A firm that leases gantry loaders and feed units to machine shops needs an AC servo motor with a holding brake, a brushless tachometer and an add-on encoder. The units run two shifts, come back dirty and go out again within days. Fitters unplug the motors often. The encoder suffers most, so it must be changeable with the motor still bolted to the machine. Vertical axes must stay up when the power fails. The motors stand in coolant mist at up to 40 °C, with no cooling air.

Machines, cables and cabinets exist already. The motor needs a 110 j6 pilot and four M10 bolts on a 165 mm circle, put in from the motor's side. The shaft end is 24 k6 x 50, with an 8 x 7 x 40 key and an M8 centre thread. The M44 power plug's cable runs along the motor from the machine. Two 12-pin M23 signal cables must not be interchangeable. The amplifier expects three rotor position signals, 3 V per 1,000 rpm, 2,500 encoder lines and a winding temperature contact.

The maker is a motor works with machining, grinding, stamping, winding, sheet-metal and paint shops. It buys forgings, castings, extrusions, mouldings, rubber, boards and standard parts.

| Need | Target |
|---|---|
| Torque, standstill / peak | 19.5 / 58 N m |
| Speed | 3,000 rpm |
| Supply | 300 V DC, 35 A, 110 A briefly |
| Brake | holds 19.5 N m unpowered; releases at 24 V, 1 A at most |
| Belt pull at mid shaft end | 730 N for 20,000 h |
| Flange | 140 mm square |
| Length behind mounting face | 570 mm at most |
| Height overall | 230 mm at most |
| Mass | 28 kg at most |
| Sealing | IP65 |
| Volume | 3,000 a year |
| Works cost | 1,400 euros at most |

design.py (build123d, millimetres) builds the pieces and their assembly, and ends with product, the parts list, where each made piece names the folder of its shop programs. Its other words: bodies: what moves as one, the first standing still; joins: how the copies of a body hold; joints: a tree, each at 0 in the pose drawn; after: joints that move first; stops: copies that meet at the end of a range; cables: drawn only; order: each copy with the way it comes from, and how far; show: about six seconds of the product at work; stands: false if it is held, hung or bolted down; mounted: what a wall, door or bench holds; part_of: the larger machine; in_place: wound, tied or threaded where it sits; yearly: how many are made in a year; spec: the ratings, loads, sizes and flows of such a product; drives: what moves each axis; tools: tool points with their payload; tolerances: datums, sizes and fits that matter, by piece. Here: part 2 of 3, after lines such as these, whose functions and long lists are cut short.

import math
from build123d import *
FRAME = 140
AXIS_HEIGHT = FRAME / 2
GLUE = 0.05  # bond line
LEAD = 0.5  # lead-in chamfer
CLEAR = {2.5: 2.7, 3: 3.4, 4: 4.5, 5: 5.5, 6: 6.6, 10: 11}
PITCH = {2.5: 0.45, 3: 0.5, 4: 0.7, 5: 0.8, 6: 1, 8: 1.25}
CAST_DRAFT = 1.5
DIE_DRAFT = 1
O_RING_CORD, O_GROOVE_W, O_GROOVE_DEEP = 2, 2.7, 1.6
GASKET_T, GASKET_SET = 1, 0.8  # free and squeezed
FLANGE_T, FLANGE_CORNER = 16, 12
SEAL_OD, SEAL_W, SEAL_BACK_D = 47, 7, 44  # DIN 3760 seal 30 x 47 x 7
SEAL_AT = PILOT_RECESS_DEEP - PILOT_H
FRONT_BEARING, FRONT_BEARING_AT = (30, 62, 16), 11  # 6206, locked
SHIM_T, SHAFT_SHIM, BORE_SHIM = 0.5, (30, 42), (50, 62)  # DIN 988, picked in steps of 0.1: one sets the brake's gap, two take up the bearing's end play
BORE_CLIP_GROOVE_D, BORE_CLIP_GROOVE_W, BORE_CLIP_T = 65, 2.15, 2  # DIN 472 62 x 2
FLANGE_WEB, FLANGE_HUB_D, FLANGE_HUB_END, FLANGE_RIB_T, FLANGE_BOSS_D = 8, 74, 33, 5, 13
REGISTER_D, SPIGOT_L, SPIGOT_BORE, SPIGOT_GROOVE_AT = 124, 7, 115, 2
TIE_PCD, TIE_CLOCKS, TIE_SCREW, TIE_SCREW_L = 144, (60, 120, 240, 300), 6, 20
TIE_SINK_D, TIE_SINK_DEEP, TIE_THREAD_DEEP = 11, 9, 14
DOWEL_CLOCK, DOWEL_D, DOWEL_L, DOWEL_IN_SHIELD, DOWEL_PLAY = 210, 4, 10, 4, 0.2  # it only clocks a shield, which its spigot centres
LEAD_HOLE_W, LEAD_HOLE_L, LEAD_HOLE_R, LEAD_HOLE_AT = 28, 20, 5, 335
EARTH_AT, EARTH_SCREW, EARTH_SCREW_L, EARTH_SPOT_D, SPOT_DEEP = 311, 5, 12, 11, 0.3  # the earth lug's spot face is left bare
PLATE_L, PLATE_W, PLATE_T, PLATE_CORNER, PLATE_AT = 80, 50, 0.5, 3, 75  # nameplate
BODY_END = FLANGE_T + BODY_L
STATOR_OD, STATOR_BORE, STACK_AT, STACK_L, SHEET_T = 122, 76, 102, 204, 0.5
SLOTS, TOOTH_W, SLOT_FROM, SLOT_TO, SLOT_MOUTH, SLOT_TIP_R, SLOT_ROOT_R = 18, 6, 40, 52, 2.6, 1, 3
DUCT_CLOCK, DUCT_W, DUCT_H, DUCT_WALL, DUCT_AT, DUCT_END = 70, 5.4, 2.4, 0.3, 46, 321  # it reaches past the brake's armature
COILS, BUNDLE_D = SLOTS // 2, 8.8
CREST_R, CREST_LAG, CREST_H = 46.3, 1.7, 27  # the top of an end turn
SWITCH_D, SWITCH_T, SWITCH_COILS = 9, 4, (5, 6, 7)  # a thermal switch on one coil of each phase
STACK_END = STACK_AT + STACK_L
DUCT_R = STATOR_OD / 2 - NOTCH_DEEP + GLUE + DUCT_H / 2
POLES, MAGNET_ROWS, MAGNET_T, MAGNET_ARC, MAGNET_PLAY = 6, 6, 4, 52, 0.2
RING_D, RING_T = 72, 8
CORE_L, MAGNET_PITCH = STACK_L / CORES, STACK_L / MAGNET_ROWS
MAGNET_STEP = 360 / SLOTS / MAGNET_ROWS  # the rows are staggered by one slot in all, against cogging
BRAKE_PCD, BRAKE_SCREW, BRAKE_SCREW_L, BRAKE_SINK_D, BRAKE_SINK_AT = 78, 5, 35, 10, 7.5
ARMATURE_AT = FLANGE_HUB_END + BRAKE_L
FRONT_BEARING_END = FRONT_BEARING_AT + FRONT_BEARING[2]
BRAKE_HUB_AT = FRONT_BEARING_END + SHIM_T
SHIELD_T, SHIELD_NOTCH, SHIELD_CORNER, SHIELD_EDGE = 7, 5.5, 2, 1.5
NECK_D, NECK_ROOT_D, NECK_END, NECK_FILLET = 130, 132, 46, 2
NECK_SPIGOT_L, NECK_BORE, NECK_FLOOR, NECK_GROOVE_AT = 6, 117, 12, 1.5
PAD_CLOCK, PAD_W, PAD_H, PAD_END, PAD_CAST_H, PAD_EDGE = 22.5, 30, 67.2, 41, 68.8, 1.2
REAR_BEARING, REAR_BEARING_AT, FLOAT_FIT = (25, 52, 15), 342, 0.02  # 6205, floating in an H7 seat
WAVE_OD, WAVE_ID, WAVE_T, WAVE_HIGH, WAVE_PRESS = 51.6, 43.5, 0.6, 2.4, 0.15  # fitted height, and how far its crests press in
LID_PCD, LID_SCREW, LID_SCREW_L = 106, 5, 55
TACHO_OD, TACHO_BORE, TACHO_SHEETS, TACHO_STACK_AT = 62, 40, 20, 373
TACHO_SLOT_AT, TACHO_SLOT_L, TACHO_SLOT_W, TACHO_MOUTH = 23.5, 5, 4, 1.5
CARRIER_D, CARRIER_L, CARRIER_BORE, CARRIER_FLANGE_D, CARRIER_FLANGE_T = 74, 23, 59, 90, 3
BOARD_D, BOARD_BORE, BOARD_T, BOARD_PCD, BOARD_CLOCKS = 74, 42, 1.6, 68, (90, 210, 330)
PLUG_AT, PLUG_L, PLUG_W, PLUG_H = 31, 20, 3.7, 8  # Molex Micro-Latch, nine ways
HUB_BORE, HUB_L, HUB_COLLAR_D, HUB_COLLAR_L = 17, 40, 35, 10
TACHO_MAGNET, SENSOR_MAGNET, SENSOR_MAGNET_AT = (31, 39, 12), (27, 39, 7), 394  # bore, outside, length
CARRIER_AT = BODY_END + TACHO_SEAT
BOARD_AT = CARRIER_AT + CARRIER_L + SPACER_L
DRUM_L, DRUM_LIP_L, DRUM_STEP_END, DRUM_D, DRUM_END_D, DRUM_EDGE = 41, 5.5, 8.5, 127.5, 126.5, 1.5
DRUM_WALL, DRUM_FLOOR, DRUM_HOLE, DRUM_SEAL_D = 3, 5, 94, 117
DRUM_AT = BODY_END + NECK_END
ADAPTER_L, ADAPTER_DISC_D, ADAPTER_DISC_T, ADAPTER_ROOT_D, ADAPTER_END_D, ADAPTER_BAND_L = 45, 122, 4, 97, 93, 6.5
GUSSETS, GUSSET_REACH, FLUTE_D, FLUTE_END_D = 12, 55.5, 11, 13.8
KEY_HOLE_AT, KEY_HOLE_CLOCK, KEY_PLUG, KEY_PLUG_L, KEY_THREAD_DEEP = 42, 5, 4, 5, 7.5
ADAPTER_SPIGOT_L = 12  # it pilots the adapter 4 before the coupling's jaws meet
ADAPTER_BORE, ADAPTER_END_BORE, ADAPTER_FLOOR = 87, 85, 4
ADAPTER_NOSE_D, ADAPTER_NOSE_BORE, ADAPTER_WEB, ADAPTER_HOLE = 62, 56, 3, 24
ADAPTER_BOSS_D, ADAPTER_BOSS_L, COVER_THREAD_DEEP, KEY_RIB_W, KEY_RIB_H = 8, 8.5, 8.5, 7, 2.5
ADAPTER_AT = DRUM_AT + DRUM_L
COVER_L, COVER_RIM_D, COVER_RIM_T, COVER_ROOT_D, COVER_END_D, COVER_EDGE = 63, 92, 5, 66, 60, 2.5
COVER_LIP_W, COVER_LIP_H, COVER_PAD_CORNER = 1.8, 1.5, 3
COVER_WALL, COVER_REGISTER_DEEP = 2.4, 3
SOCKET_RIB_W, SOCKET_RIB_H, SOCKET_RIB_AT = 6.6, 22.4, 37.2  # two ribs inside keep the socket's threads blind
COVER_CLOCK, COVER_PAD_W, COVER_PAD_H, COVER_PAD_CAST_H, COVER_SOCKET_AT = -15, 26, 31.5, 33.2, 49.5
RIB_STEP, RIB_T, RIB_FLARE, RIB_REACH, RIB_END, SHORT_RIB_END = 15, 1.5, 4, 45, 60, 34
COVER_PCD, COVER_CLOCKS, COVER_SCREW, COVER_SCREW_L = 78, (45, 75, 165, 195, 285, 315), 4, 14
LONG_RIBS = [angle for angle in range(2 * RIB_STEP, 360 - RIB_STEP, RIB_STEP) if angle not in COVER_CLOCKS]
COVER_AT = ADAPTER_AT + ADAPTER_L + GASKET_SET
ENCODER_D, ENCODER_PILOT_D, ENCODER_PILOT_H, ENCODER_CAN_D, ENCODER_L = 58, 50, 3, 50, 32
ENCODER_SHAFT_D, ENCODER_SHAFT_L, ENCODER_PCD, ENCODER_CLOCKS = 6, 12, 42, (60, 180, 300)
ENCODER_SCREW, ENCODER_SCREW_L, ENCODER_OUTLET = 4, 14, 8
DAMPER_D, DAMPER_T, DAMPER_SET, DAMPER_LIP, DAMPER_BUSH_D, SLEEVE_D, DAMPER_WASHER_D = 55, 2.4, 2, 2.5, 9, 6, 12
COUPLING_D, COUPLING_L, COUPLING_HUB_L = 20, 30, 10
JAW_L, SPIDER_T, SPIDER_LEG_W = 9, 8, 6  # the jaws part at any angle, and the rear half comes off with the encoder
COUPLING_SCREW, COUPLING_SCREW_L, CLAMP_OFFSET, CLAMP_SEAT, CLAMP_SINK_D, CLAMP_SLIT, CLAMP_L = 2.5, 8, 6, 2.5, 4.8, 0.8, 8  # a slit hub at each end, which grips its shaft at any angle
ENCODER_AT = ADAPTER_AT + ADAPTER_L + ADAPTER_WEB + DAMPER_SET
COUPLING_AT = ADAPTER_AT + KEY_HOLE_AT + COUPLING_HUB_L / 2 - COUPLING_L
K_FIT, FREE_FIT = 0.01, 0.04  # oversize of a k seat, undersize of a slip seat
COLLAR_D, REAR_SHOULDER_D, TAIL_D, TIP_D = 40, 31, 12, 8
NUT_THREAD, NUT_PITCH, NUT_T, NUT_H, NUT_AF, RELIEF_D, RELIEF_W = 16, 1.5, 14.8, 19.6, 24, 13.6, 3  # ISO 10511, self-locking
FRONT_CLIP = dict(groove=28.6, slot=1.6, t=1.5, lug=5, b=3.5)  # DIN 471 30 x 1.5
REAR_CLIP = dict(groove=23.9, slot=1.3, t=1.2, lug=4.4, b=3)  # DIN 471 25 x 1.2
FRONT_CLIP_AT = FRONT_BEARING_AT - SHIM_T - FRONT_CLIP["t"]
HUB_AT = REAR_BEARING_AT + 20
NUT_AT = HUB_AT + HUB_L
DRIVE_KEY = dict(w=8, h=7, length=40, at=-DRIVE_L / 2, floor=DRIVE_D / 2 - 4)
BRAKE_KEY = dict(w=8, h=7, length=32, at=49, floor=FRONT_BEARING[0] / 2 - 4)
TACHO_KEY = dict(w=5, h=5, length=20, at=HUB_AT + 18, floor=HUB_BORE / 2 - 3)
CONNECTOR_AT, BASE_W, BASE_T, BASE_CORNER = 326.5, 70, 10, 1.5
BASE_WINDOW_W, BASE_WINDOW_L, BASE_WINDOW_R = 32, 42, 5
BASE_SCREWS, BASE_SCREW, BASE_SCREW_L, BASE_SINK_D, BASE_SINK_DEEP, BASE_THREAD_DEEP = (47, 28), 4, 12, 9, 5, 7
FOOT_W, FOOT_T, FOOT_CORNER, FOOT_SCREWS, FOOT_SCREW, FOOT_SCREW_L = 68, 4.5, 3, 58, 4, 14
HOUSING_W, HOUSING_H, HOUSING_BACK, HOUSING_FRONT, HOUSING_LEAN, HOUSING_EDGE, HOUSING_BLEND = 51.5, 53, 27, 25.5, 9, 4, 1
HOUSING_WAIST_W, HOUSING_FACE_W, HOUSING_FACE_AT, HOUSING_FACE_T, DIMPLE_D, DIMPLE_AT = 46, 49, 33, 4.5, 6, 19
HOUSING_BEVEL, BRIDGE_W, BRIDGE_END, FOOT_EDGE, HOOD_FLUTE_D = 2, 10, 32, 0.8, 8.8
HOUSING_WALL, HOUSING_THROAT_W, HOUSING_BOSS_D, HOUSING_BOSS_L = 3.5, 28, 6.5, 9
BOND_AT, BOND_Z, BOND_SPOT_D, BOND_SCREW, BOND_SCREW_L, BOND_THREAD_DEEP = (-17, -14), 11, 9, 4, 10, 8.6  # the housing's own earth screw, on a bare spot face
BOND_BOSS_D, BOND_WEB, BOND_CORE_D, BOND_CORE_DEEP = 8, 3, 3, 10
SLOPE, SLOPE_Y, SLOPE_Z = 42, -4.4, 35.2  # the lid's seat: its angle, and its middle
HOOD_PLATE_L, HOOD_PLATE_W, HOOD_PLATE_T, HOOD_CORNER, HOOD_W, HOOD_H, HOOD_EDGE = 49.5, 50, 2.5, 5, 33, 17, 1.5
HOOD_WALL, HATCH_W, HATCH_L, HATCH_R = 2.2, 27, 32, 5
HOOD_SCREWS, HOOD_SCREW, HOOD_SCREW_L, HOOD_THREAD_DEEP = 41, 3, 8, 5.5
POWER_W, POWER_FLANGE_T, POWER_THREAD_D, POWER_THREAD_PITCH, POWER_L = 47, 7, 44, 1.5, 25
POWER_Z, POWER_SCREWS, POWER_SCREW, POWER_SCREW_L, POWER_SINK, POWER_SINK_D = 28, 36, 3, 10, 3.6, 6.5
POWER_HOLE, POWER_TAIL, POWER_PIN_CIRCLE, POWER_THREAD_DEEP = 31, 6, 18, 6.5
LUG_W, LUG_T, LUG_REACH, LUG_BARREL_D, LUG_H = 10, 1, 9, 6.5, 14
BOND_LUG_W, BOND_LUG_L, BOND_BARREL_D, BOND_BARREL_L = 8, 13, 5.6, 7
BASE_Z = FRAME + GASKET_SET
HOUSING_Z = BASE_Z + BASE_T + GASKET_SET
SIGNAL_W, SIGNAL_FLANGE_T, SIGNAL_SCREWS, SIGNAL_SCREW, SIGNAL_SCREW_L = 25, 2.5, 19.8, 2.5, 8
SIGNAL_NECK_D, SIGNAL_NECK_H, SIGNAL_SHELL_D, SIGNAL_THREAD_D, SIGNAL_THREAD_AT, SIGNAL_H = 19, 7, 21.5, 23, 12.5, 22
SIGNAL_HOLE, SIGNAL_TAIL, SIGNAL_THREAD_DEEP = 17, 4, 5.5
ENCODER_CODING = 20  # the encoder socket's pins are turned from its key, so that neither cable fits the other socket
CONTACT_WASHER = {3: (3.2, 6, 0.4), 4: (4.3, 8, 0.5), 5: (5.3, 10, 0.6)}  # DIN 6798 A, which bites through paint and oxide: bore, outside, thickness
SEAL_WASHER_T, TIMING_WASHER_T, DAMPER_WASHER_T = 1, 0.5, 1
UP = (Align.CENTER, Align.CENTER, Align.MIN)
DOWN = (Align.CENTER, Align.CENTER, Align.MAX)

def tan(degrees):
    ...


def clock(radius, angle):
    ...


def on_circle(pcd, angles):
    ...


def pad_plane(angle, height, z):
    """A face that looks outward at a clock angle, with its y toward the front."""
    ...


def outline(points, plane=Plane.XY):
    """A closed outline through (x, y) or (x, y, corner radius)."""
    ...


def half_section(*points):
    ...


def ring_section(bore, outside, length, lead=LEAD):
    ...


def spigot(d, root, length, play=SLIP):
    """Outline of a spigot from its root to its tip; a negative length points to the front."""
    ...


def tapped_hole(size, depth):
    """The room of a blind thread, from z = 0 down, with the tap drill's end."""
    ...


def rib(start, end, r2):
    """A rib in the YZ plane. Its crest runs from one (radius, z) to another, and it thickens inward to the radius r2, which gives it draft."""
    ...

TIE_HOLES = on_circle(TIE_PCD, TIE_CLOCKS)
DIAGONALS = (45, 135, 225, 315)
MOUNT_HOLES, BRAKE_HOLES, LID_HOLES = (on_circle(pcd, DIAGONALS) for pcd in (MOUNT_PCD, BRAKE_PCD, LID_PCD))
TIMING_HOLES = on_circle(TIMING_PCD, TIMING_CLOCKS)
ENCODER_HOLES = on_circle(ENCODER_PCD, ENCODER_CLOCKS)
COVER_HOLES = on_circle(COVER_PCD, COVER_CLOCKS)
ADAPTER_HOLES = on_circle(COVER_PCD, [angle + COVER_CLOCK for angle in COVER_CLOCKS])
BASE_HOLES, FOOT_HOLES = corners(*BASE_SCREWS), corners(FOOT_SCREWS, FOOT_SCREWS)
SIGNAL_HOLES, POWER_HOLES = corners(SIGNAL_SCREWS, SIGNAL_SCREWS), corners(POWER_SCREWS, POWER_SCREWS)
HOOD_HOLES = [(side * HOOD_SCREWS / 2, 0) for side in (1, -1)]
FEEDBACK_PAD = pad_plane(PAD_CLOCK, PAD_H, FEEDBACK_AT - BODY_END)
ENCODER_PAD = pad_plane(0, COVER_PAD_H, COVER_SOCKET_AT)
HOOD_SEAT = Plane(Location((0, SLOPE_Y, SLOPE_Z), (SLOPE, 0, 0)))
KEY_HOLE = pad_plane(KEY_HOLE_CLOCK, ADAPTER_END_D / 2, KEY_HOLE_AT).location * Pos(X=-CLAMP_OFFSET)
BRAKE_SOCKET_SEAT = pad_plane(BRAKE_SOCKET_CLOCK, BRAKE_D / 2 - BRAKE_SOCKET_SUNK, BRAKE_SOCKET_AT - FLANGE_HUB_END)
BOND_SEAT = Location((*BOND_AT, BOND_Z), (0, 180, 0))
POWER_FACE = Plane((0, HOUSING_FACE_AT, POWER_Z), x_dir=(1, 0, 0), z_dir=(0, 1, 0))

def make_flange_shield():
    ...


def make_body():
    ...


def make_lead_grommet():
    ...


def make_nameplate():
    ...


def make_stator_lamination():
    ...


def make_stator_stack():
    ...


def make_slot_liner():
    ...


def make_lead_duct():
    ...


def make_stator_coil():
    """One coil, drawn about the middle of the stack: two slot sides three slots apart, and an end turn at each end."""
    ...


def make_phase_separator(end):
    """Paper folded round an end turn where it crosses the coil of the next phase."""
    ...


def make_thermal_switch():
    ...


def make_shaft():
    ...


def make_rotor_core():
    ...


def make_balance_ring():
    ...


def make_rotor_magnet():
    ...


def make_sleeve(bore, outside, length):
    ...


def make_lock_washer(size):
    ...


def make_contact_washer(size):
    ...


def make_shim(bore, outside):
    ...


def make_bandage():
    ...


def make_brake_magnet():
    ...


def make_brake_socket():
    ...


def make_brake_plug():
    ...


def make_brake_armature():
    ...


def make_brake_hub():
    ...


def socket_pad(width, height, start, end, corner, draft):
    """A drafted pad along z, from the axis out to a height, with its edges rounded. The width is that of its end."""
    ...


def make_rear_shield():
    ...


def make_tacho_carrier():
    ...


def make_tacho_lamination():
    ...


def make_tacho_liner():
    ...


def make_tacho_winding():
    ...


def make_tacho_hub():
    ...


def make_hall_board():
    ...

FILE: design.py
def make_board_socket():
    with BuildPart() as socket:
        Box(PLUG_L, PLUG_W, PLUG_H - 2, align=UP)
        Box(PLUG_L - 2, PLUG_W - 1.2, PLUG_H, align=UP)  # the keyed plug in it
    return socket.part


def drum_outlines():
    lip, inside, floor = NECK_D / 2, DRUM_D / 2 - DRUM_WALL, DRUM_L - DRUM_FLOOR
    outside = [(lip, 0), (lip - DRUM_LIP_L * tan(CAST_DRAFT), DRUM_LIP_L), (DRUM_D / 2, DRUM_STEP_END), (DRUM_END_D / 2, DRUM_L, DRUM_EDGE)]
    hole = [(DRUM_HOLE / 2 + 0.3, DRUM_L), (DRUM_HOLE / 2, DRUM_L - 0.8), (DRUM_HOLE / 2, floor)]
    room = [(inside - 0.8, floor, 1.5), (inside, NECK_SPIGOT_L + LEAD)]
    register = [(REGISTER_D / 2, NECK_SPIGOT_L + LEAD), (REGISTER_D / 2, 1.2), (REGISTER_D / 2 + 0.4, 0)]
    return outside, hole, room, register


def make_drum():
    with BuildPart() as drum:
        revolve(half_section(*[point for run in drum_outlines() for point in run]), Axis.Z)
        with Locations(*LID_HOLES):
            Hole(CLEAR[LID_SCREW] / 2)
        with BuildSketch(Plane.XY.offset(DRUM_L)):  # the O-ring runs outside the screws
            Circle((DRUM_SEAL_D + O_GROOVE_W) / 2)
            Circle((DRUM_SEAL_D - O_GROOVE_W) / 2, mode=Mode.SUBTRACT)
        extrude(amount=-O_GROOVE_DEEP, mode=Mode.SUBTRACT)
    return drum.part


def adapter_casting():
    """The encoder adapter as it leaves the die, less its machining stock."""
    disc, end, band, floor = ADAPTER_DISC_D / 2, ADAPTER_END_D / 2, ADAPTER_L - ADAPTER_BAND_L, ADAPTER_L - ADAPTER_FLOOR
    with BuildPart() as casting:
        revolve(half_section((DRUM_HOLE / 2, -ADAPTER_SPIGOT_L), (DRUM_HOLE / 2, 0), (disc, 0), (disc - 0.2, ADAPTER_DISC_T, 1), (ADAPTER_ROOT_D / 2, ADAPTER_DISC_T, 0.8), (end + 0.5, band), (end, band + 0.5), (end - 0.2, ADAPTER_L),
                             (ADAPTER_NOSE_D / 2, ADAPTER_L), (ADAPTER_NOSE_D / 2, ADAPTER_L + ADAPTER_WEB), (0, ADAPTER_L + ADAPTER_WEB), (0, -ADAPTER_SPIGOT_L)), Axis.Z)
        with PolarLocations(0, GUSSETS):
            add(rib((GUSSET_REACH + 0.3, ADAPTER_DISC_T - 1), (end, band), end - 1))
        with Locations(*[(x, y, ADAPTER_DISC_T) for x, y in LID_HOLES]):
            Cone(FLUTE_D / 2, FLUTE_END_D / 2, ADAPTER_L - ADAPTER_DISC_T, align=UP, mode=Mode.SUBTRACT)  # flutes beside the screw heads
        revolve(half_section((0, -ADAPTER_SPIGOT_L), (ADAPTER_BORE / 2, -ADAPTER_SPIGOT_L), (ADAPTER_END_BORE / 2, floor, 1.5), (ADAPTER_NOSE_BORE / 2 + 0.3, floor, 1), (ADAPTER_NOSE_BORE / 2, ADAPTER_L, 0.8), (0, ADAPTER_L)), Axis.Z, mode=Mode.SUBTRACT)
        with BuildSketch(Plane.XY.offset(floor + 1)):
            half, inner, outer = ADAPTER_BOSS_D / 2 + 0.5, (COVER_PCD - ADAPTER_BOSS_D) / 2 - 0.5, ADAPTER_END_BORE / 2 + 2
            with Locations(*[Rot(0, 0, 90 - angle - COVER_CLOCK) for angle in COVER_CLOCKS]):
                add(outline([(inner, half, half - 1), (inner, -half, half - 1), (outer, -half), (outer, half)]))
        extrude(amount=ADAPTER_BOSS_L + 1, dir=(0, 0, -1), taper=3)
        with BuildSketch(Plane.XY.offset(floor + 1)):
            with Locations(Rot(0, 0, -KEY_HOLE_CLOCK) * Pos(-CLAMP_OFFSET, ADAPTER_NOSE_BORE / 2 + 1.5)):
                Rectangle(KEY_RIB_W + 0.5, (ADAPTER_END_BORE - ADAPTER_NOSE_BORE) / 2, align=(Align.CENTER, Align.MIN))
        extrude(amount=KEY_RIB_H + 1, dir=(0, 0, -1), taper=4)
    return casting.part


def make_encoder_adapter():
    with BuildPart() as adapter:
        add(adapter_casting())
        for d, root, length in ((DRUM_HOLE, 0, -ADAPTER_SPIGOT_L), (ADAPTER_NOSE_D, ADAPTER_L, ADAPTER_WEB)):
            revolve(half_section(*spigot(d, root, length), (FRAME, root + length), (FRAME, root)), Axis.Z, mode=Mode.SUBTRACT)
        Hole(ADAPTER_HOLE / 2)
        with Locations(*ENCODER_HOLES):
            Hole(DAMPER_BUSH_D / 2)
        with Locations(*[(x, y, 0) for x, y in LID_HOLES]):
            Hole(CLEAR[LID_SCREW] / 2)
        with Locations(*[(x, y, ADAPTER_L) for x, y in ADAPTER_HOLES]):
            add(tapped_hole(COVER_SCREW, COVER_THREAD_DEEP), mode=Mode.SUBTRACT)
        with Locations(KEY_HOLE):  # a key reaches the coupling's rear screw through this
            Hole(KEY_PLUG / 2, KEY_THREAD_DEEP)
            Hole((KEY_PLUG - PITCH[KEY_PLUG]) / 2, ADAPTER_END_D / 4)
    return adapter.part


def cover_casting():
    """The ribbed cover as it leaves the die, less its machining stock."""
    rim, root, end = COVER_RIM_D / 2, COVER_ROOT_D / 2, COVER_END_D / 2
    lip, lip_top, floor = rim - 0.2 - COVER_LIP_W, COVER_RIM_T + COVER_LIP_H, COVER_L - COVER_WALL
    pad = socket_pad(COVER_PAD_W, COVER_PAD_CAST_H, COVER_RIM_T, COVER_L, COVER_PAD_CORNER, DIE_DRAFT)
    with BuildPart() as room:
        revolve(half_section((0, 0), (root - COVER_WALL + 0.1, 0), (end - COVER_WALL, floor, 1), (0, floor)), Axis.Z)
        with BuildSketch(Plane.XY.offset(floor)):
            with Locations(*[(side * SIGNAL_SCREWS / 2, SOCKET_RIB_H) for side in (1, -1)]):
                RectangleRounded(SOCKET_RIB_W, COVER_PAD_W / 2, 1.5, align=(Align.CENTER, Align.MIN))
        extrude(amount=floor - SOCKET_RIB_AT, dir=(0, 0, -1), taper=1.5, mode=Mode.SUBTRACT)
    with BuildPart() as casting:
        revolve(half_section((0, 0), (rim, 0), (rim - 0.2, lip_top, 0.8), (lip, lip_top), (lip - 0.3, COVER_RIM_T, 0.8), (root, COVER_RIM_T, 0.8), (end, COVER_L, COVER_EDGE), (0, COVER_L)), Axis.Z)
        add(pad)
        for angles, tip in (((-RIB_STEP, 0, RIB_STEP), (COVER_PAD_H + 0.5, SHORT_RIB_END)), (LONG_RIBS, (end - 0.2, RIB_END))):
            with Locations(*[Rot(0, 0, angle) for angle in angles]):
                add(rib((RIB_REACH + 0.2, COVER_RIM_T - 0.5), tip, end - 1))
        add(room.part, mode=Mode.SUBTRACT)
    return casting.part


def cover_register():
    return [(ADAPTER_NOSE_D / 2 + LEAD, 0), (ADAPTER_NOSE_D / 2, LEAD), (ADAPTER_NOSE_D / 2, COVER_REGISTER_DEEP)]


def make_encoder_cover():
    with BuildPart() as cover:
        add(cover_casting())
        revolve(half_section((0, 0), *cover_register(), (0, COVER_REGISTER_DEEP)), Axis.Z, mode=Mode.SUBTRACT)
        with Locations(*COVER_HOLES):
            Hole(CLEAR[COVER_SCREW] / 2)
        with Locations(ENCODER_PAD):
            Box(2 * COVER_PAD_W, 2 * (COVER_SOCKET_AT - SHORT_RIB_END), 5, align=UP, mode=Mode.SUBTRACT)
            Hole(SIGNAL_HOLE / 2, 10)
            with Locations(*SIGNAL_HOLES):
                add(tapped_hole(SIGNAL_SCREW, SIGNAL_THREAD_DEEP), mode=Mode.SUBTRACT)
    return cover.part


def make_cover_gasket():
    with BuildPart() as gasket:
        with BuildSketch():
            Circle(COVER_RIM_D / 2 - 0.5)
            Circle(ADAPTER_NOSE_D / 2 + 0.5, mode=Mode.SUBTRACT)
            with Locations(*COVER_HOLES):
                Circle(CLEAR[COVER_SCREW] / 2, mode=Mode.SUBTRACT)
        extrude(amount=GASKET_T)
    return gasket.part


def make_damping_ring():
    """A cup for the encoder's pilot, with three bushes that stand in the adapter's web."""
    pilot, outside = ENCODER_PILOT_D / 2, DAMPER_D / 2
    with BuildPart() as ring:
        revolve(half_section((ADAPTER_HOLE / 2, 0), (outside, 0), (outside, DAMPER_T + DAMPER_LIP, 0.5), (pilot, DAMPER_T + DAMPER_LIP, 0.5), (pilot, DAMPER_T), (ADAPTER_HOLE / 2, DAMPER_T)), Axis.Z)
        with Locations(*ENCODER_HOLES):
            Cylinder(DAMPER_BUSH_D / 2, ADAPTER_WEB - LEAD, align=DOWN)
            Hole(SLEEVE_D / 2)
    return ring.part


def make_encoder():
    pilot, flange, can, h = ENCODER_PILOT_D / 2, ENCODER_D / 2, ENCODER_CAN_D / 2, ENCODER_PILOT_H
    with BuildPart() as encoder:
        revolve(half_section((0, 10), (ENCODER_SHAFT_D / 2 + GLUE, 10), (ENCODER_SHAFT_D / 2 + GLUE, 0), (pilot - LEAD, 0), (pilot, LEAD), (pilot, h), (flange, h), (flange, 2 * h), (pilot, 2 * h), (pilot, 3 * h),
                             (flange, 3 * h), (flange, 4 * h), (can, 4 * h), (can, ENCODER_L, 2), (0, ENCODER_L)), Axis.Z)
        with Locations(*[Location((x, y, 0), (180, 0, 0)) for x, y in ENCODER_HOLES]):
            add(tapped_hole(ENCODER_SCREW, 8), mode=Mode.SUBTRACT)
    return encoder.part


def make_encoder_shaft():
    with BuildPart() as shaft:
        with Locations((0, 0, -ENCODER_SHAFT_L)):
            Cylinder((ENCODER_SHAFT_D - FREE_FIT) / 2, ENCODER_SHAFT_L + 10, align=UP)
        chamfer(shaft.edges().sort_by(Axis.Z)[0], LEAD)
    return shaft.part


CLAMP_SEATS = [pad_plane(0, CLAMP_SEAT, at).location * Pos(X=-CLAMP_OFFSET) for at in (COUPLING_HUB_L / 2, COUPLING_L - COUPLING_HUB_L / 2)]


def make_coupling_hub(rear):
    """One half of the coupling, drawn in its place: a slit clamp hub, and two jaws that lie between the spider's legs."""
    r, leg, length = COUPLING_D / 2, SPIDER_LEG_W / 2, COUPLING_HUB_L + JAW_L
    left = (Align.MAX, Align.CENTER, Align.CENTER)
    at = lambda z: COUPLING_L - z if rear else z
    with BuildPart() as hub:
        with Locations((0, 0, at(length / 2))):
            Cylinder(r, length)
        with Locations(*[Rot(0, 0, turn) * Pos(-leg, leg, COUPLING_L / 2) for turn in ((90, 270) if rear else (0, 180))]):
            Box(COUPLING_D, COUPLING_D, COUPLING_L - 2 * COUPLING_HUB_L, align=(Align.MIN, Align.MAX, Align.CENTER), mode=Mode.SUBTRACT)
        Cylinder((ENCODER_SHAFT_D if rear else TIP_D) / 2, 2 * COUPLING_L, mode=Mode.SUBTRACT)
        with Locations((0, 0, at(CLAMP_L / 2))):
            Box(r, CLAMP_SLIT, CLAMP_L, align=left, mode=Mode.SUBTRACT)
        with Locations((0, 0, at(CLAMP_L))):  # a cut half way across frees the clamp
            Box(r, COUPLING_D, CLAMP_SLIT / 2, align=left, mode=Mode.SUBTRACT)
        with Locations(CLAMP_SEATS[1 if rear else 0]):
            Cylinder(CLAMP_SINK_D / 2, r, align=UP, mode=Mode.SUBTRACT)
            Cylinder(CLEAR[COUPLING_SCREW] / 2, CLAMP_SEAT, align=DOWN, mode=Mode.SUBTRACT)
            Cylinder(COUPLING_SCREW / 2, COUPLING_D, align=DOWN, mode=Mode.SUBTRACT)
    return hub.part


def make_coupling_spider():
    with BuildPart() as spider:
        with BuildSketch(Plane.XY.offset((COUPLING_L - SPIDER_T) / 2)):
            Rectangle(COUPLING_D - 1, SPIDER_LEG_W)
            Rectangle(SPIDER_LEG_W, COUPLING_D - 1)
        extrude(amount=SPIDER_T)
    return spider.part


def base_casting(stock=0):
    """The connector base as it leaves the die, with stock on both faces."""
    with BuildPart() as casting:
        with BuildSketch(Plane.XY.offset(-stock)):
            RectangleRounded(BASE_W, BASE_W, BASE_CORNER)
        extrude(amount=BASE_T + 2 * stock, taper=CAST_DRAFT)
        with BuildSketch(Plane.XY.offset(-stock)):
            RectangleRounded(BASE_WINDOW_W, BASE_WINDOW_L, BASE_WINDOW_R)
        extrude(amount=BASE_T + 2 * stock, taper=-2, mode=Mode.SUBTRACT)
    return casting.part


def make_connector_base():
    with BuildPart() as base:
        add(base_casting())
        with Locations(*[(x, y, BASE_T) for x, y in BASE_HOLES]):
            CounterBoreHole(CLEAR[BASE_SCREW] / 2, BASE_SINK_D / 2, BASE_SINK_DEEP)
        with Locations(*FOOT_HOLES):
            Hole(FOOT_SCREW / 2)
    return base.part


def make_base_gasket():
    with BuildPart() as gasket:
        with BuildSketch():
            RectangleRounded(BASE_W - 1, BASE_W - 1, BASE_CORNER)
            RectangleRounded(BASE_WINDOW_W, BASE_WINDOW_L, BASE_WINDOW_R, mode=Mode.SUBTRACT)
            with Locations(*BASE_HOLES, *FOOT_HOLES):
                Circle(CLEAR[BASE_SCREW] / 2, mode=Mode.SUBTRACT)
        extrude(amount=GASKET_T)
    return gasket.part


def housing_block(width, back, front, height, corner):
    """A drafted block of the connector housing, from y = back to front."""
    with BuildPart() as block:
        with BuildSketch():
            with Locations((0, back)):
                Rectangle(width, front - back, align=(Align.CENTER, Align.MIN))
        extrude(amount=height, taper=DIE_DRAFT)
        fillet(block.edges().group_by(Axis.Z)[-1].filter_by(Axis.Y), corner)
    return block.part


def leaning(block, back, corner):
    """The block with its back leaning forward from y = back, and rounded at the sides."""
    with BuildPart() as part:
        add(block)
        split(bisect_by=Plane(Location((0, back, 0), (-90 - HOUSING_LEAN, 0, 0))))
        fillet(part.faces().sort_by(Axis.Y)[0].edges().filter_by(lambda e: abs(e.center().X) > 10 and e.length > 20), corner)
    return part.part


def housing_casting(stock=0):
    """The connector housing as it leaves the die, with stock on the lid's seat."""
    roof, inside = HOUSING_H - HOUSING_WALL, HOUSING_FRONT - HOUSING_WALL
    with BuildPart() as room:
        add(leaning(housing_block(HOUSING_W - 2 * HOUSING_WALL, -FOOT_W, inside, roof, 1.5), HOUSING_WALL - HOUSING_BACK, 1.5))
        add(housing_block(HOUSING_THROAT_W, 0, HOUSING_FACE_AT - HOUSING_FACE_T, roof - 1.5, 3))
        split(bisect_by=HOOD_SEAT.offset(-HOUSING_WALL), keep=Keep.BOTTOM)
        with Locations(*[(x, SLOPE_Y + 3, SLOPE_Z - HOUSING_BOSS_L) for x, _ in HOOD_HOLES]):
            Cone(HOUSING_BOSS_D / 2, HOUSING_BOSS_D / 2 + 0.8, 2 * HOUSING_BOSS_L, align=UP, mode=Mode.SUBTRACT)
        with BuildSketch(Plane.XY.offset(BOND_Z - SPOT_DEEP)):  # the earth screw's boss, on a web from the wall
            with Locations(BOND_AT):
                Circle(BOND_BOSS_D / 2)
                Rectangle(BOND_BOSS_D, BOND_WEB, align=(Align.MAX, Align.CENTER))
        extrude(amount=SLOPE_Z - BOND_Z, taper=-1.5, mode=Mode.SUBTRACT)
        with Locations((*BOND_AT, BOND_Z - SPOT_DEEP)):
            Cone(BOND_CORE_D / 2, BOND_CORE_D / 2 - 0.3, BOND_CORE_DEEP, align=UP)
    with BuildPart() as foot:
        with BuildSketch():
            RectangleRounded(FOOT_W, FOOT_W, FOOT_CORNER)
        extrude(amount=FOOT_T, taper=2)
        fillet(foot.faces().sort_by(Axis.Z)[-1].edges(), FOOT_EDGE)
    with BuildPart() as casting:
        add(leaning(housing_block(HOUSING_W, -FOOT_W, HOUSING_FRONT, HOUSING_H, HOUSING_EDGE), -HOUSING_BACK, HOUSING_EDGE))
        chamfer(casting.faces().sort_by(Axis.Y)[-1].edges().filter_by(lambda e: e.center().Z > 1), HOUSING_BEVEL)
        add(housing_block(BRIDGE_W, DIMPLE_AT, BRIDGE_END, HOUSING_H, HOUSING_BLEND))
        add(housing_block(HOUSING_WAIST_W, 0, HOUSING_FACE_AT, HOUSING_H - 1.5, HOUSING_EDGE))
        add(housing_block(HOUSING_FACE_W, HOUSING_FACE_AT - HOUSING_FACE_T - 1, HOUSING_FACE_AT + 1.5, HOUSING_H - 0.5, HOUSING_EDGE))
        split(bisect_by=HOOD_SEAT.offset(stock), keep=Keep.BOTTOM)
        add(foot.part)
        fillet(casting.edges().filter_by(lambda e: abs(e.center().Z - FOOT_T) < 1e-3 and abs(e.center().X) < HOUSING_W / 2 + 1 and -HOUSING_BACK - 1 < e.center().Y < HOUSING_FRONT - HOUSING_BEVEL), HOUSING_BLEND)
        with Locations((0, DIMPLE_AT, HOUSING_H)):
            Cone(DIMPLE_D / 2 - 0.2, DIMPLE_D / 2, 0.5, align=DOWN, mode=Mode.SUBTRACT)
        add(room.part, mode=Mode.SUBTRACT)
    return casting.part


def make_connector_housing():
    with BuildPart() as housing:
        add(housing_casting())
        with Locations(POWER_FACE):
            Box(2 * FOOT_W, 2 * HOUSING_H, 5, align=UP, mode=Mode.SUBTRACT)
            Hole(POWER_HOLE / 2, HOUSING_FACE_T + 3)
            with Locations(*POWER_HOLES):
                add(tapped_hole(POWER_SCREW, POWER_THREAD_DEEP), mode=Mode.SUBTRACT)
        with BuildSketch(HOOD_SEAT):
            RectangleRounded(HATCH_W, HATCH_L, HATCH_R)
        extrude(amount=-HOUSING_WALL - 0.5, mode=Mode.SUBTRACT)
        with Locations(HOOD_SEAT), Locations(*HOOD_HOLES):
            add(tapped_hole(HOOD_SCREW, HOOD_THREAD_DEEP), mode=Mode.SUBTRACT)
        with Locations(*FOOT_HOLES):
            Hole(CLEAR[FOOT_SCREW] / 2, FOOT_W)
        with Locations(BOND_SEAT):
            Cylinder(BOND_SPOT_D / 2, 2 * SPOT_DEEP, align=UP, mode=Mode.SUBTRACT)
            add(tapped_hole(BOND_SCREW, BOND_THREAD_DEEP), mode=Mode.SUBTRACT)
    return housing.part


def hood_side(wall, high):
    """The lid from the side: its ends carry on the housing's top and back."""
    slopes = (SLOPE, 90 - HOUSING_LEAN - SLOPE)
    front, back = (HOOD_PLATE_L / 2 + 1 - wall / math.sin(math.radians(a)) for a in slopes)
    return outline([(-back, 0), (front, 0), (front - high / tan(slopes[0]), high), (high / tan(slopes[1]) - back, high)], Plane.YZ)


def hood_block(wall):
    """The lid's hood; with a wall, the room in it."""
    high, half = HOOD_H - wall, HOOD_W / 2 - wall
    with BuildPart() as hood:
        extrude(hood_side(wall, high), half + 1, both=True)
        extrude(outline([(-half, 0), (half, 0), (half - high * tan(2), high), (high * tan(2) - half, high)], Plane.XZ), HOOD_PLATE_L, both=True, mode=Mode.INTERSECT)
        fillet(hood.edges().filter_by(lambda e: e.center().Z > 1 and abs(e.center().X) > 1), HOOD_EDGE)
    return hood.part


def make_connector_lid():
    with BuildPart() as lid:
        extrude(hood_side(0, HOOD_PLATE_T), HOOD_PLATE_W, both=True)
        add(hood_block(0))
        fillet(lid.edges().filter_by(Axis.Y).filter_by(lambda e: abs(e.center().Z - HOOD_PLATE_T) < 1e-3 and abs(e.center().X) < HOOD_W / 2), HOUSING_BLEND)
        with BuildSketch():
            RectangleRounded(HOOD_PLATE_W, HOOD_PLATE_L, HOOD_CORNER)
        extrude(amount=HOOD_H + 1, taper=3, mode=Mode.INTERSECT)
        with Locations(*[(x, y, HOOD_PLATE_T) for x, y in HOOD_HOLES]):
            Cone(HOOD_FLUTE_D / 2, HOOD_FLUTE_D / 2 + 0.15, HOOD_H - HOOD_PLATE_T, align=UP, mode=Mode.SUBTRACT)  # flutes beside the screw heads
        add(hood_block(HOOD_WALL), mode=Mode.SUBTRACT)
        with Locations(*HOOD_HOLES):
            Hole(CLEAR[HOOD_SCREW] / 2)
    return lid.part

def make_lid_gasket():
    with BuildPart() as gasket:
        with BuildSketch():
            RectangleRounded(HOOD_PLATE_W - 1, HOOD_PLATE_L - 1, HOOD_CORNER - 0.5)
            RectangleRounded(HATCH_W, HATCH_L, HATCH_R, mode=Mode.SUBTRACT)
            with Locations(*[(x + math.copysign(3, x), y) for x, y in HOOD_HOLES]):
                SlotCenterToCenter(6, CLEAR[HOOD_SCREW], mode=Mode.SUBTRACT)
        extrude(amount=GASKET_T)
    return gasket.part


def thread_crests(d, pitch, start, end):
    """Outline of a socket's coupling thread, turn by turn."""
    return [(d / 2 - (0 if k % 2 else 0.55 * pitch), start + k * pitch / 2) for k in range(2 * int((end - start) / pitch) + 1)]


def make_socket_gasket(width, bore, holes, screw):
    with BuildPart() as gasket:
        with BuildSketch():
            RectangleRounded(width, width, 3)
            Circle(bore / 2, mode=Mode.SUBTRACT)
            with Locations(*holes):
                Circle(CLEAR[screw] / 2, mode=Mode.SUBTRACT)
        extrude(amount=GASKET_T)
    return gasket.part


def make_power_flange():
    with BuildPart() as flange:
        with BuildSketch():
            RectangleRounded(POWER_W, POWER_W, HOUSING_EDGE)
        extrude(amount=POWER_FLANGE_T)
        with BuildSketch(Plane.XY.offset(POWER_FLANGE_T / 2)):
            Rectangle(2 * POWER_W, 2 * POWER_W)
            RectangleRounded(POWER_W - 1, POWER_W - 1, HOUSING_EDGE - 0.5, mode=Mode.SUBTRACT)
        extrude(amount=0.4, both=True, mode=Mode.SUBTRACT)
        chamfer(flange.faces().sort_by(Axis.Z)[-1].edges(), LEAD)
        Hole(POWER_HOLE / 2 - 0.2)
        with Locations(*[(x, y, POWER_FLANGE_T) for x, y in POWER_HOLES]):
            CounterBoreHole(CLEAR[POWER_SCREW] / 2, POWER_SINK_D / 2, POWER_SINK)
    return flange.part


def make_power_shell():
    r, bore = POWER_THREAD_D / 2, POWER_HOLE / 2 - 0.2
    with BuildPart() as shell:
        revolve(half_section((bore, POWER_FLANGE_T), (r - 1.5, POWER_FLANGE_T), (r - 1.5, POWER_FLANGE_T + 1), *thread_crests(POWER_THREAD_D, POWER_THREAD_PITCH, POWER_FLANGE_T + 1, POWER_L),
                             (r - 3, POWER_L), (r - 3, POWER_FLANGE_T + 2), (bore, POWER_FLANGE_T + 2)), Axis.Z)
        with Locations((0, 3.5 - r, POWER_FLANGE_T + 2)):
            Box(3, 2, 10, align=UP)  # the plug's key
    return shell.part


POWER_PINS = on_circle(POWER_PIN_CIRCLE, (270, 180, 90, 0))  # U, V, W and earth; the face's y points down
CONTROL_PINS = on_circle(POWER_PIN_CIRCLE + 5, DIAGONALS)  # brake and thermal switch


def make_power_insert():
    with BuildPart() as insert:
        with Locations((0, 0, -POWER_TAIL)):
            Cylinder(POWER_HOLE / 2 - 0.2, POWER_TAIL + POWER_FLANGE_T + 2, align=UP)
        with Locations(*POWER_PINS):
            Cylinder(1.8, POWER_L - 2, align=UP)
        with Locations(*CONTROL_PINS):
            Cylinder(0.8, POWER_L - 4, align=UP)
    return insert.part


def make_signal_flange():
    with BuildPart() as flange:
        with BuildSketch():
            RectangleRounded(SIGNAL_W, SIGNAL_W, 2.5)
        extrude(amount=SIGNAL_FLANGE_T)
        Cylinder(SIGNAL_NECK_D / 2, SIGNAL_NECK_H, align=UP)
        Hole(SIGNAL_HOLE / 2 - 0.2)
        with Locations(*SIGNAL_HOLES):
            Hole(CLEAR[SIGNAL_SCREW] / 2)
    return flange.part


def make_signal_shell():
    bore, crests = SIGNAL_HOLE / 2 - 0.2, thread_crests(SIGNAL_THREAD_D, 1, SIGNAL_THREAD_AT, SIGNAL_H)
    with BuildPart() as shell:
        revolve(half_section((bore, SIGNAL_NECK_H), (SIGNAL_SHELL_D / 2, SIGNAL_NECK_H), (SIGNAL_SHELL_D / 2, SIGNAL_THREAD_AT), *crests, (crests[-1][0], SIGNAL_H), (10, SIGNAL_H), (10, SIGNAL_THREAD_AT), (bore, SIGNAL_THREAD_AT)), Axis.Z)
        with Locations((0, 9.8, SIGNAL_THREAD_AT)):
            Box(1.6, 1.2, 7, align=UP)  # the plug's key
    return shell.part


def make_signal_insert(coding=0):
    with BuildPart() as insert:
        with Locations((0, 0, -SIGNAL_TAIL)):
            Cylinder(SIGNAL_HOLE / 2 - 0.2, SIGNAL_TAIL + SIGNAL_THREAD_AT + 1, align=UP)
        for radius, count in ((6, 9), (2.4, 3)):
            with PolarLocations(radius, count, coding):
                Cylinder(0.5, SIGNAL_H - 2, align=UP)
    return insert.part


def make_earth_lug():
    with BuildPart() as lug:
        with BuildSketch():
            with Locations((0, -LUG_REACH / 2)):
                SlotCenterToCenter(LUG_REACH, LUG_BARREL_D, rotation=90)
            Circle(LUG_W / 2)
            Circle(EARTH_SCREW / 2 + 0.15, mode=Mode.SUBTRACT)
        extrude(amount=LUG_T)
        with Locations((0, -LUG_REACH)):
            Cylinder(LUG_BARREL_D / 2, LUG_H, align=UP)
    return lug.part


def make_bonding_lug():
    with BuildPart() as lug:
        with BuildSketch():
            Circle(BOND_LUG_W / 2)
            Rectangle(BOND_BARREL_D - 1, BOND_LUG_L, align=(Align.CENTER, Align.MIN))
            Circle(BOND_SCREW / 2 + 0.15, mode=Mode.SUBTRACT)
        extrude(amount=LUG_T)
        with BuildSketch(Plane.XZ.offset(-BOND_LUG_L)):
            with Locations((0, BOND_BARREL_D / 2 + 0.1)):
                Circle(BOND_BARREL_D / 2)
        extrude(amount=BOND_BARREL_L)
    return lug.part


def make_bearing_ring(size, outer):
    """The inner ring of a sealed ball bearing, or the outer ring with its seals and its row of balls."""
    bore, outside, width = size
    pitch, ball = (bore + outside) / 4, 0.3 * (outside - bore)
    low, high = pitch - 0.3 * ball, pitch + 0.3 * ball
    with BuildPart() as ring:
        if outer:
            revolve(ring_section(2 * high, outside, width, 0.3), Axis.Z)
            for z in (0.6, width - 1.6):
                revolve(half_section((low + 0.1, z), (high + 0.1, z), (high + 0.1, z + 1), (low + 0.1, z + 1)), Axis.Z)
        else:
            revolve(ring_section(bore, 2 * low, width, 0.3), Axis.Z)
        with Locations((0, 0, width / 2)):
            Torus(pitch, ball / 2 + (0 if outer else 0.03), mode=Mode.ADD if outer else Mode.SUBTRACT)
    return ring.part


def make_shaft_seal():
    r, h, w = FRONT_BEARING[0] / 2, (SEAL_OD - FRONT_BEARING[0]) / 2, SEAL_W
    ring = [(0.93, 0), (1, 0.1), (1, 0.9), (0.93, 1), (0.76, 1), (0.72, 0.95), (0.72, 0.28)]
    lip = [(0.3, 0.28), (0.25, 0.42), (0.3, 0.56), (0.3, 0.76), (0.36, 0.8), (0.36, 0.88), (0.3, 0.95), (0.23, 0.95), (-0.02, 0.72), (0.205, 0.28), (0.22, 0)]
    with BuildPart() as seal:
        revolve(half_section(*[(r + a * h, b * w) for a, b in ring], *[(r + a * w, b * w) for a, b in lip]), Axis.Z)
    return seal.part


def make_o_ring(bore):
    with BuildPart() as ring:
        Torus((bore + O_RING_CORD) / 2, O_RING_CORD / 2)
    return ring.part


def make_wave_washer():
    wave = (WAVE_HIGH - WAVE_T) / 2 + WAVE_PRESS
    edges = [Edge.make_spline([(*clock(d / 2, a), wave + wave * math.cos(math.radians(3 * a))) for a in range(0, 360, 10)], periodic=True) for d in (WAVE_ID, WAVE_OD)]
    with BuildPart() as washer:
        extrude(Face.make_surface_from_curves(*edges), amount=WAVE_T, dir=(0, 0, 1))
    return washer.part


def make_shaft_circlip(groove, slot, t, lug, b):
    inner, gap, wide = groove / 2, 4.2, 4
    across = (gap + wide) / 2
    with BuildPart() as ring:
        with BuildSketch():
            with Locations((0, 0.2 * b)):
                Circle(inner + 0.8 * b)
            with Locations((-across, -0.6 * inner), (across, -0.6 * inner)):
                Rectangle(wide, inner + lug, align=(Align.CENTER, Align.MAX))
            Circle(inner + lug, mode=Mode.INTERSECT)
            Circle(inner, mode=Mode.SUBTRACT)
            Rectangle(gap, inner + 2 * lug, align=(Align.CENTER, Align.MAX), mode=Mode.SUBTRACT)
            with Locations(*[(side * across, -math.sqrt((inner + lug - 2) ** 2 - across**2)) for side in (-1, 1)]):
                Circle(1, mode=Mode.SUBTRACT)
        extrude(amount=t)
    return ring.part


def make_bore_circlip():
    outer, b, lug, gap = BORE_CLIP_GROOVE_D / 2, 5.5, 7.3, 8.1
    with BuildPart() as ring:
        with BuildSketch():
            Circle(outer)
            with Locations((0, -0.2 * b)):
                Circle(outer - 0.8 * b, mode=Mode.SUBTRACT)
            with Locations((0, -outer)):
                Rectangle(gap + 10, 2 * lug)
            Circle(outer, mode=Mode.INTERSECT)
            Rectangle(gap, 2 * outer, align=(Align.CENTER, Align.MAX), mode=Mode.SUBTRACT)
            with Locations(*[(side * (gap / 2 + 2.5), lug - outer - 2.5) for side in (-1, 1)]):
                Circle(1.25, mode=Mode.SUBTRACT)
        extrude(amount=BORE_CLIP_T)
    return ring.part


def make_key(key):
    with BuildPart() as bar:
        with BuildSketch():
            SlotOverall(key["length"], key["w"])
        extrude(amount=key["h"])
        chamfer(bar.faces().sort_by(Axis.Z)[0].edges() + bar.faces().sort_by(Axis.Z)[-1].edges(), 0.3)
    return bar.part


def make_cap_screw(size, length):
    head, key = {2.5: (4.5, 2), 3: (5.5, 2.5), 4: (7, 3), 5: (8.5, 4), 6: (10, 5)}[size]
    r, tip = size / 2, 0.12 * size
    with BuildPart() as screw:
        revolve(half_section((0, -length), (r - tip, -length), (r, tip - length), (r, 0), (head / 2, 0), (head / 2, 0.9 * size), (head / 2 - 0.1 * size, size), (0, size)), Axis.Z)
        with BuildSketch(Plane.XY.offset(size)):
            RegularPolygon(key / 2, 6, major_radius=False)
        extrude(amount=-0.55 * size, mode=Mode.SUBTRACT)
    return screw.part


def make_set_screw(size, length):
    r, tip = size / 2, 0.12 * size
    with BuildPart() as screw:
        revolve(half_section((0, -length), (r - tip, -length), (r, tip - length), (r, 0), (0, 0)), Axis.Z)
        with BuildSketch():
            RegularPolygon(size / 4, 6, major_radius=False)
        extrude(amount=-2, mode=Mode.SUBTRACT)
    return screw.part


def make_nut():
    flats, corner = NUT_AF / 2, NUT_AF / math.sqrt(3)
    with BuildPart() as nut:
        with BuildSketch():
            RegularPolygon(flats, 6, major_radius=False)
        extrude(amount=NUT_T)
        revolve(half_section((NUT_THREAD / 2, 0), (flats - 0.2, 0), (corner + 0.1, 1.5), (corner + 0.1, NUT_T - 1.5), (flats - 0.2, NUT_T), (NUT_THREAD / 2, NUT_T)), Axis.Z, mode=Mode.INTERSECT)
        revolve(half_section((NUT_THREAD / 2, NUT_T), (flats - 0.7, NUT_T), (flats - 0.7, NUT_H, 1.7), (NUT_THREAD / 2, NUT_H)), Axis.Z)  # the collar with the nylon ring
    return nut.part


def make_dowel():
    with BuildPart() as pin:
        Cylinder(DOWEL_D / 2, DOWEL_L, align=UP)
        chamfer(pin.edges().filter_by(GeomType.CIRCLE), 0.4)
    return pin.part


def station(s, angle=0):
    """The place on the shaft's axis at a station, turned to a clock angle."""
    return Location((0, -s, AXIS_HEIGHT), (90, 0, 0)) * Rot(0, 0, -angle)


def at_holes(place, holes, z=0, over=False):
    return [place * Location((x, y, z), (180 * over, 0, 0)) for x, y in holes]


GASKET_SINK = (GASKET_SET - GASKET_T) / 2
TOP = Location((0, -CONNECTOR_AT, FRAME))
BASE, HOUSING = Location((0, -CONNECTOR_AT, BASE_Z)), Location((0, -CONNECTOR_AT, HOUSING_Z))
EARTH_SPOT, BOND_SPOT = Location((0, -EARTH_AT, FRAME - SPOT_DEEP)), HOUSING * BOND_SEAT
EARTH, BOND = EARTH_SPOT * Pos(Z=CONTACT_WASHER[EARTH_SCREW][2]), BOND_SPOT * Pos(Z=CONTACT_WASHER[BOND_SCREW][2])
BRAKE_PLUG = station(FLANGE_HUB_END) * BRAKE_SOCKET_SEAT.location
COUPLING = station(COUPLING_AT, KEY_HOLE_CLOCK)
HOOD = HOUSING * HOOD_SEAT.location * Pos(Z=GASKET_SET)
POWER = HOUSING * POWER_FACE.location * Pos(Z=GASKET_SET)
COVER = station(COVER_AT, COVER_CLOCK)
SIGNALS = [station(BODY_END) * FEEDBACK_PAD.location * Pos(Z=GASKET_SET), COVER * ENCODER_PAD.location * Pos(Z=GASKET_SET)]
WEB_AT = ADAPTER_AT + ADAPTER_L
COIL_CLOCKS = [k * 360 / COILS + 180 / POLES for k in range(COILS)]
CRESTS = [angle + CREST_LAG for angle in COIL_CLOCKS]
SWITCH_AT = STACK_END + CREST_H

if __name__ == "__main__":
    lamination, tacho_lamination = make_stator_lamination(), make_tacho_lamination()
    liner, coil, magnet, core, balance_ring = make_slot_liner(), make_stator_coil(), make_rotor_magnet(), make_rotor_core(), make_balance_ring()
    o_ring, base_gasket, dowel = make_o_ring(REGISTER_D - 2 * O_RING_CORD), make_base_gasket(), make_dowel()
    front_separator, rear_separator, switch, tacho_liner = make_phase_separator(-1), make_phase_separator(1), make_thermal_switch(), make_tacho_liner()
    signal_flange, signal_shell = make_signal_flange(), make_signal_shell()
    signal_gasket = make_socket_gasket(SIGNAL_W, SIGNAL_HOLE, SIGNAL_HOLES, SIGNAL_SCREW)
    washer_m6, washer_m4, washer_m3 = make_lock_washer(6), make_lock_washer(4), make_lock_washer(3)
    seal_washer = make_sleeve(5.2, 9, SEAL_WASHER_T)
    tie_screw, cover_screw = make_cap_screw(TIE_SCREW, TIE_SCREW_L), make_cap_screw(COVER_SCREW, COVER_SCREW_L)
    key_place = lambda key: station(0) * pad_plane(0, key["floor"], key["at"]).location * Rot(0, 0, 90)
    ties = at_holes(station(TIE_SINK_DEEP), TIE_HOLES, over=True) + at_holes(station(BODY_END + SHIELD_T - 0.3), TIE_HOLES)
    brake_seats = at_holes(station(BRAKE_SINK_AT), BRAKE_HOLES, over=True)
    lid_seats = at_holes(station(ADAPTER_AT + ADAPTER_DISC_T), LID_HOLES)
    cover_seats, foot_seats = at_holes(COVER, COVER_HOLES, COVER_RIM_T), at_holes(HOUSING, FOOT_HOLES, FOOT_T)
    timing_seats, damper_seats = at_holes(station(CARRIER_AT + CARRIER_FLANGE_T), TIMING_HOLES), at_holes(station(WEB_AT - DAMPER_SET), ENCODER_HOLES, over=True)
    base_seats, hood_seats = at_holes(BASE, BASE_HOLES, BASE_T - BASE_SINK_DEEP), at_holes(HOOD, HOOD_HOLES, HOOD_PLATE_T)
    power_seats = at_holes(POWER, POWER_HOLES, POWER_FLANGE_T - POWER_SINK)
    timing_heads, encoder_heads = [place * Pos(Z=TIMING_WASHER_T) for place in timing_seats], [place * Pos(Z=DAMPER_WASHER_T) for place in damper_seats]
    coil_places = [station(STACK_AT + STACK_L / 2, angle - 90) for angle in COIL_CLOCKS]
    groove, contact_m4, contact_m3 = O_GROOVE_W / 2, Pos(Z=CONTACT_WASHER[4][2]), Pos(Z=CONTACT_WASHER[3][2])
    assembly = Compound(children=[
        station(FLANGE_T) * make_body(),  # Body-1
        station(0) * make_flange_shield(),  # Flange shield-1
        station(BODY_END) * make_rear_shield(),  # Rear shield-1
        station(DRUM_AT) * make_drum(),  # Drum-1
        station(ADAPTER_AT) * make_encoder_adapter(),  # Encoder adapter-1
        COVER * make_encoder_cover(),  # Encoder cover-1
        BASE * make_connector_base(),  # Connector base-1
        HOUSING * make_connector_housing(),  # Connector housing-1
        HOOD * make_connector_lid(),  # Connector lid-1
        station(0) * pad_plane(-90, FRAME / 2, PLATE_AT).location * make_nameplate(),  # Nameplate-1
        Pos(0, -LEAD_HOLE_AT, FRAME) * make_lead_grommet(),  # Lead grommet-1
        *[station(s) * lamination for s in (STACK_AT, STACK_END - SHEET_T)],  # Stator lamination
        station(STACK_AT + SHEET_T) * make_stator_stack(),  # Stator stack-1
        *[station(STACK_AT, k * 360 / SLOTS - 90) * liner for k in range(SLOTS)],  # Slot liner
        *[place * coil for place in coil_places],  # Stator coil
        *[place * front_separator for place in coil_places],  # Front phase separator
        *[place * rear_separator for place in coil_places],  # Rear phase separator
        *[station(SWITCH_AT) * Pos(*clock(CREST_R, CRESTS[k])) * switch for k in SWITCH_COILS],  # Thermal switch
        station(DUCT_AT, DUCT_CLOCK) * Pos(0, DUCT_R) * make_lead_duct(),  # Lead duct-1
        station(0) * make_shaft(),  # Shaft-1
        *[place * core for place in (station(STACK_AT), station(STACK_END) * Rot(180, 0, 0))],  # Rotor core
        *[station(s) * balance_ring for s in (STACK_AT - RING_T, STACK_END)],  # Balance ring
        *[station(STACK_AT + MAGNET_PLAY / 2 + row * MAGNET_PITCH, k * 360 / POLES + row * MAGNET_STEP) * magnet for row in range(MAGNET_ROWS) for k in range(POLES)],  # Rotor magnet
        station(STACK_AT) * make_bandage(),  # Bandage-1
        key_place(DRIVE_KEY) * make_key(DRIVE_KEY),  # Drive key-1
        key_place(BRAKE_KEY) * make_key(BRAKE_KEY),  # Brake key-1
        key_place(TACHO_KEY) * make_key(TACHO_KEY),  # Tacho key-1
        station(FRONT_BEARING_AT) * make_bearing_ring(FRONT_BEARING, False),  # Front bearing inner ring-1
        station(FRONT_BEARING_AT) * make_bearing_ring(FRONT_BEARING, True),  # Front bearing outer ring-1
        station(REAR_BEARING_AT) * make_bearing_ring(REAR_BEARING, False),  # Rear bearing inner ring-1
        station(REAR_BEARING_AT) * make_bearing_ring(REAR_BEARING, True),  # Rear bearing outer ring-1
        station(FRONT_BEARING_END + SHIM_T) * make_bore_circlip(),  # Bore circlip-1
        station(FRONT_BEARING_END) * make_shim(*BORE_SHIM),  # Bore shim-1
        *[station(s) * make_shim(*SHAFT_SHIM) for s in (FRONT_BEARING_END, FRONT_BEARING_AT - SHIM_T)],  # Shaft shim
        station(FRONT_CLIP_AT) * make_shaft_circlip(**FRONT_CLIP),  # Front circlip-1
        station(REAR_BEARING_AT + REAR_BEARING[2]) * make_shaft_circlip(**REAR_CLIP),  # Rear circlip-1
        station(REAR_BEARING_AT + REAR_BEARING[2] - WAVE_PRESS) * make_wave_washer(),  # Wave washer-1
        station(SEAL_AT + SEAL_W) * Rot(180, 0, 0) * make_shaft_seal(),  # Shaft seal-1
        station(FLANGE_HUB_END) * make_brake_magnet(),  # Brake magnet-1
        BRAKE_PLUG * make_brake_socket(),  # Brake socket-1
        BRAKE_PLUG * make_brake_plug(),  # Brake plug-1
        station(ARMATURE_AT) * make_brake_armature(),  # Brake armature-1
        station(BRAKE_HUB_AT) * make_brake_hub(),  # Brake hub-1
        station(CARRIER_AT) * make_tacho_carrier(),  # Tacho carrier-1
        *[station(TACHO_STACK_AT + k * SHEET_T) * tacho_lamination for k in range(TACHO_SHEETS)],  # Tacho lamination
        *[station(TACHO_STACK_AT, k * 360 / SLOTS) * Pos(X=TACHO_SLOT_AT) * tacho_liner for k in range(SLOTS)],  # Tacho liner
        station(TACHO_STACK_AT) * make_tacho_winding(),  # Tacho winding-1
        station(HUB_AT, -90) * make_tacho_hub(),  # Tacho hub-1
        station(HUB_AT + HUB_COLLAR_L) * make_sleeve(*TACHO_MAGNET),  # Tacho magnet-1
        station(SENSOR_MAGNET_AT) * make_sleeve(*SENSOR_MAGNET),  # Sensor magnet-1
        station(NUT_AT) * make_nut(),  # Tacho nut-1
        station(BOARD_AT) * make_hall_board(),  # Hall board-1
        station(BOARD_AT + BOARD_T, PAD_CLOCK) * Pos(0, PLUG_AT) * make_board_socket(),  # Board plug-1
        COUPLING * make_coupling_hub(False),  # Front coupling hub-1
        COUPLING * make_coupling_spider(),  # Coupling spider-1
        COUPLING * make_coupling_hub(True),  # Rear coupling hub-1
        station(ENCODER_AT) * make_encoder(),  # Encoder-1
        station(ENCODER_AT) * make_encoder_shaft(),  # Encoder shaft-1
        station(ENCODER_AT + ENCODER_L, COVER_CLOCK - 90) * Pos(0, ENCODER_OUTLET) * make_board_socket(),  # Encoder plug-1
        station(WEB_AT + ADAPTER_WEB + (DAMPER_SET - DAMPER_T) / 2) * make_damping_ring(),  # Damping ring-1
        *[station(s) * o_ring for s in (FLANGE_T + SPIGOT_GROOVE_AT + groove, BODY_END - SPIGOT_GROOVE_AT - groove, DRUM_AT + NECK_GROOVE_AT + groove)],  # Shield O-ring
        station(ADAPTER_AT - O_GROOVE_DEEP / 2) * make_o_ring(DRUM_SEAL_D - O_RING_CORD),  # Adapter O-ring-1
        COVER * Pos(Z=GASKET_SINK - GASKET_SET) * make_cover_gasket(),  # Cover gasket-1
        *[place * Pos(Z=GASKET_SINK - GASKET_SET) * base_gasket for place in (BASE, HOUSING)],  # Base gasket
        HOOD * Pos(Z=GASKET_SINK - GASKET_SET) * make_lid_gasket(),  # Lid gasket-1
        POWER * Pos(Z=GASKET_SINK - GASKET_SET) * make_socket_gasket(POWER_W - 1, POWER_HOLE, POWER_HOLES, POWER_SCREW),  # Power socket gasket-1
        POWER * make_power_flange(),  # Power socket flange-1
        POWER * make_power_shell(),  # Power socket shell-1
        POWER * make_power_insert(),  # Power socket insert-1
        *[place * Pos(Z=GASKET_SINK - GASKET_SET) * signal_gasket for place in SIGNALS],  # Signal socket gasket
        SIGNALS[0] * signal_flange,  # Signal socket flange-1
        SIGNALS[0] * signal_shell,  # Signal socket shell-1
        SIGNALS[0] * make_signal_insert(),  # Signal socket insert-1
        SIGNALS[1] * signal_flange,  # Encoder socket flange-1
        SIGNALS[1] * signal_shell,  # Encoder socket shell-1
        SIGNALS[1] * make_signal_insert(ENCODER_CODING),  # Encoder socket insert-1
        EARTH_SPOT * make_contact_washer(EARTH_SCREW),  # Contact washer M5-1
        EARTH * make_earth_lug(),  # Earth lug-1
        EARTH * Pos(Z=LUG_T) * make_lock_washer(EARTH_SCREW),  # Earth lock washer-1
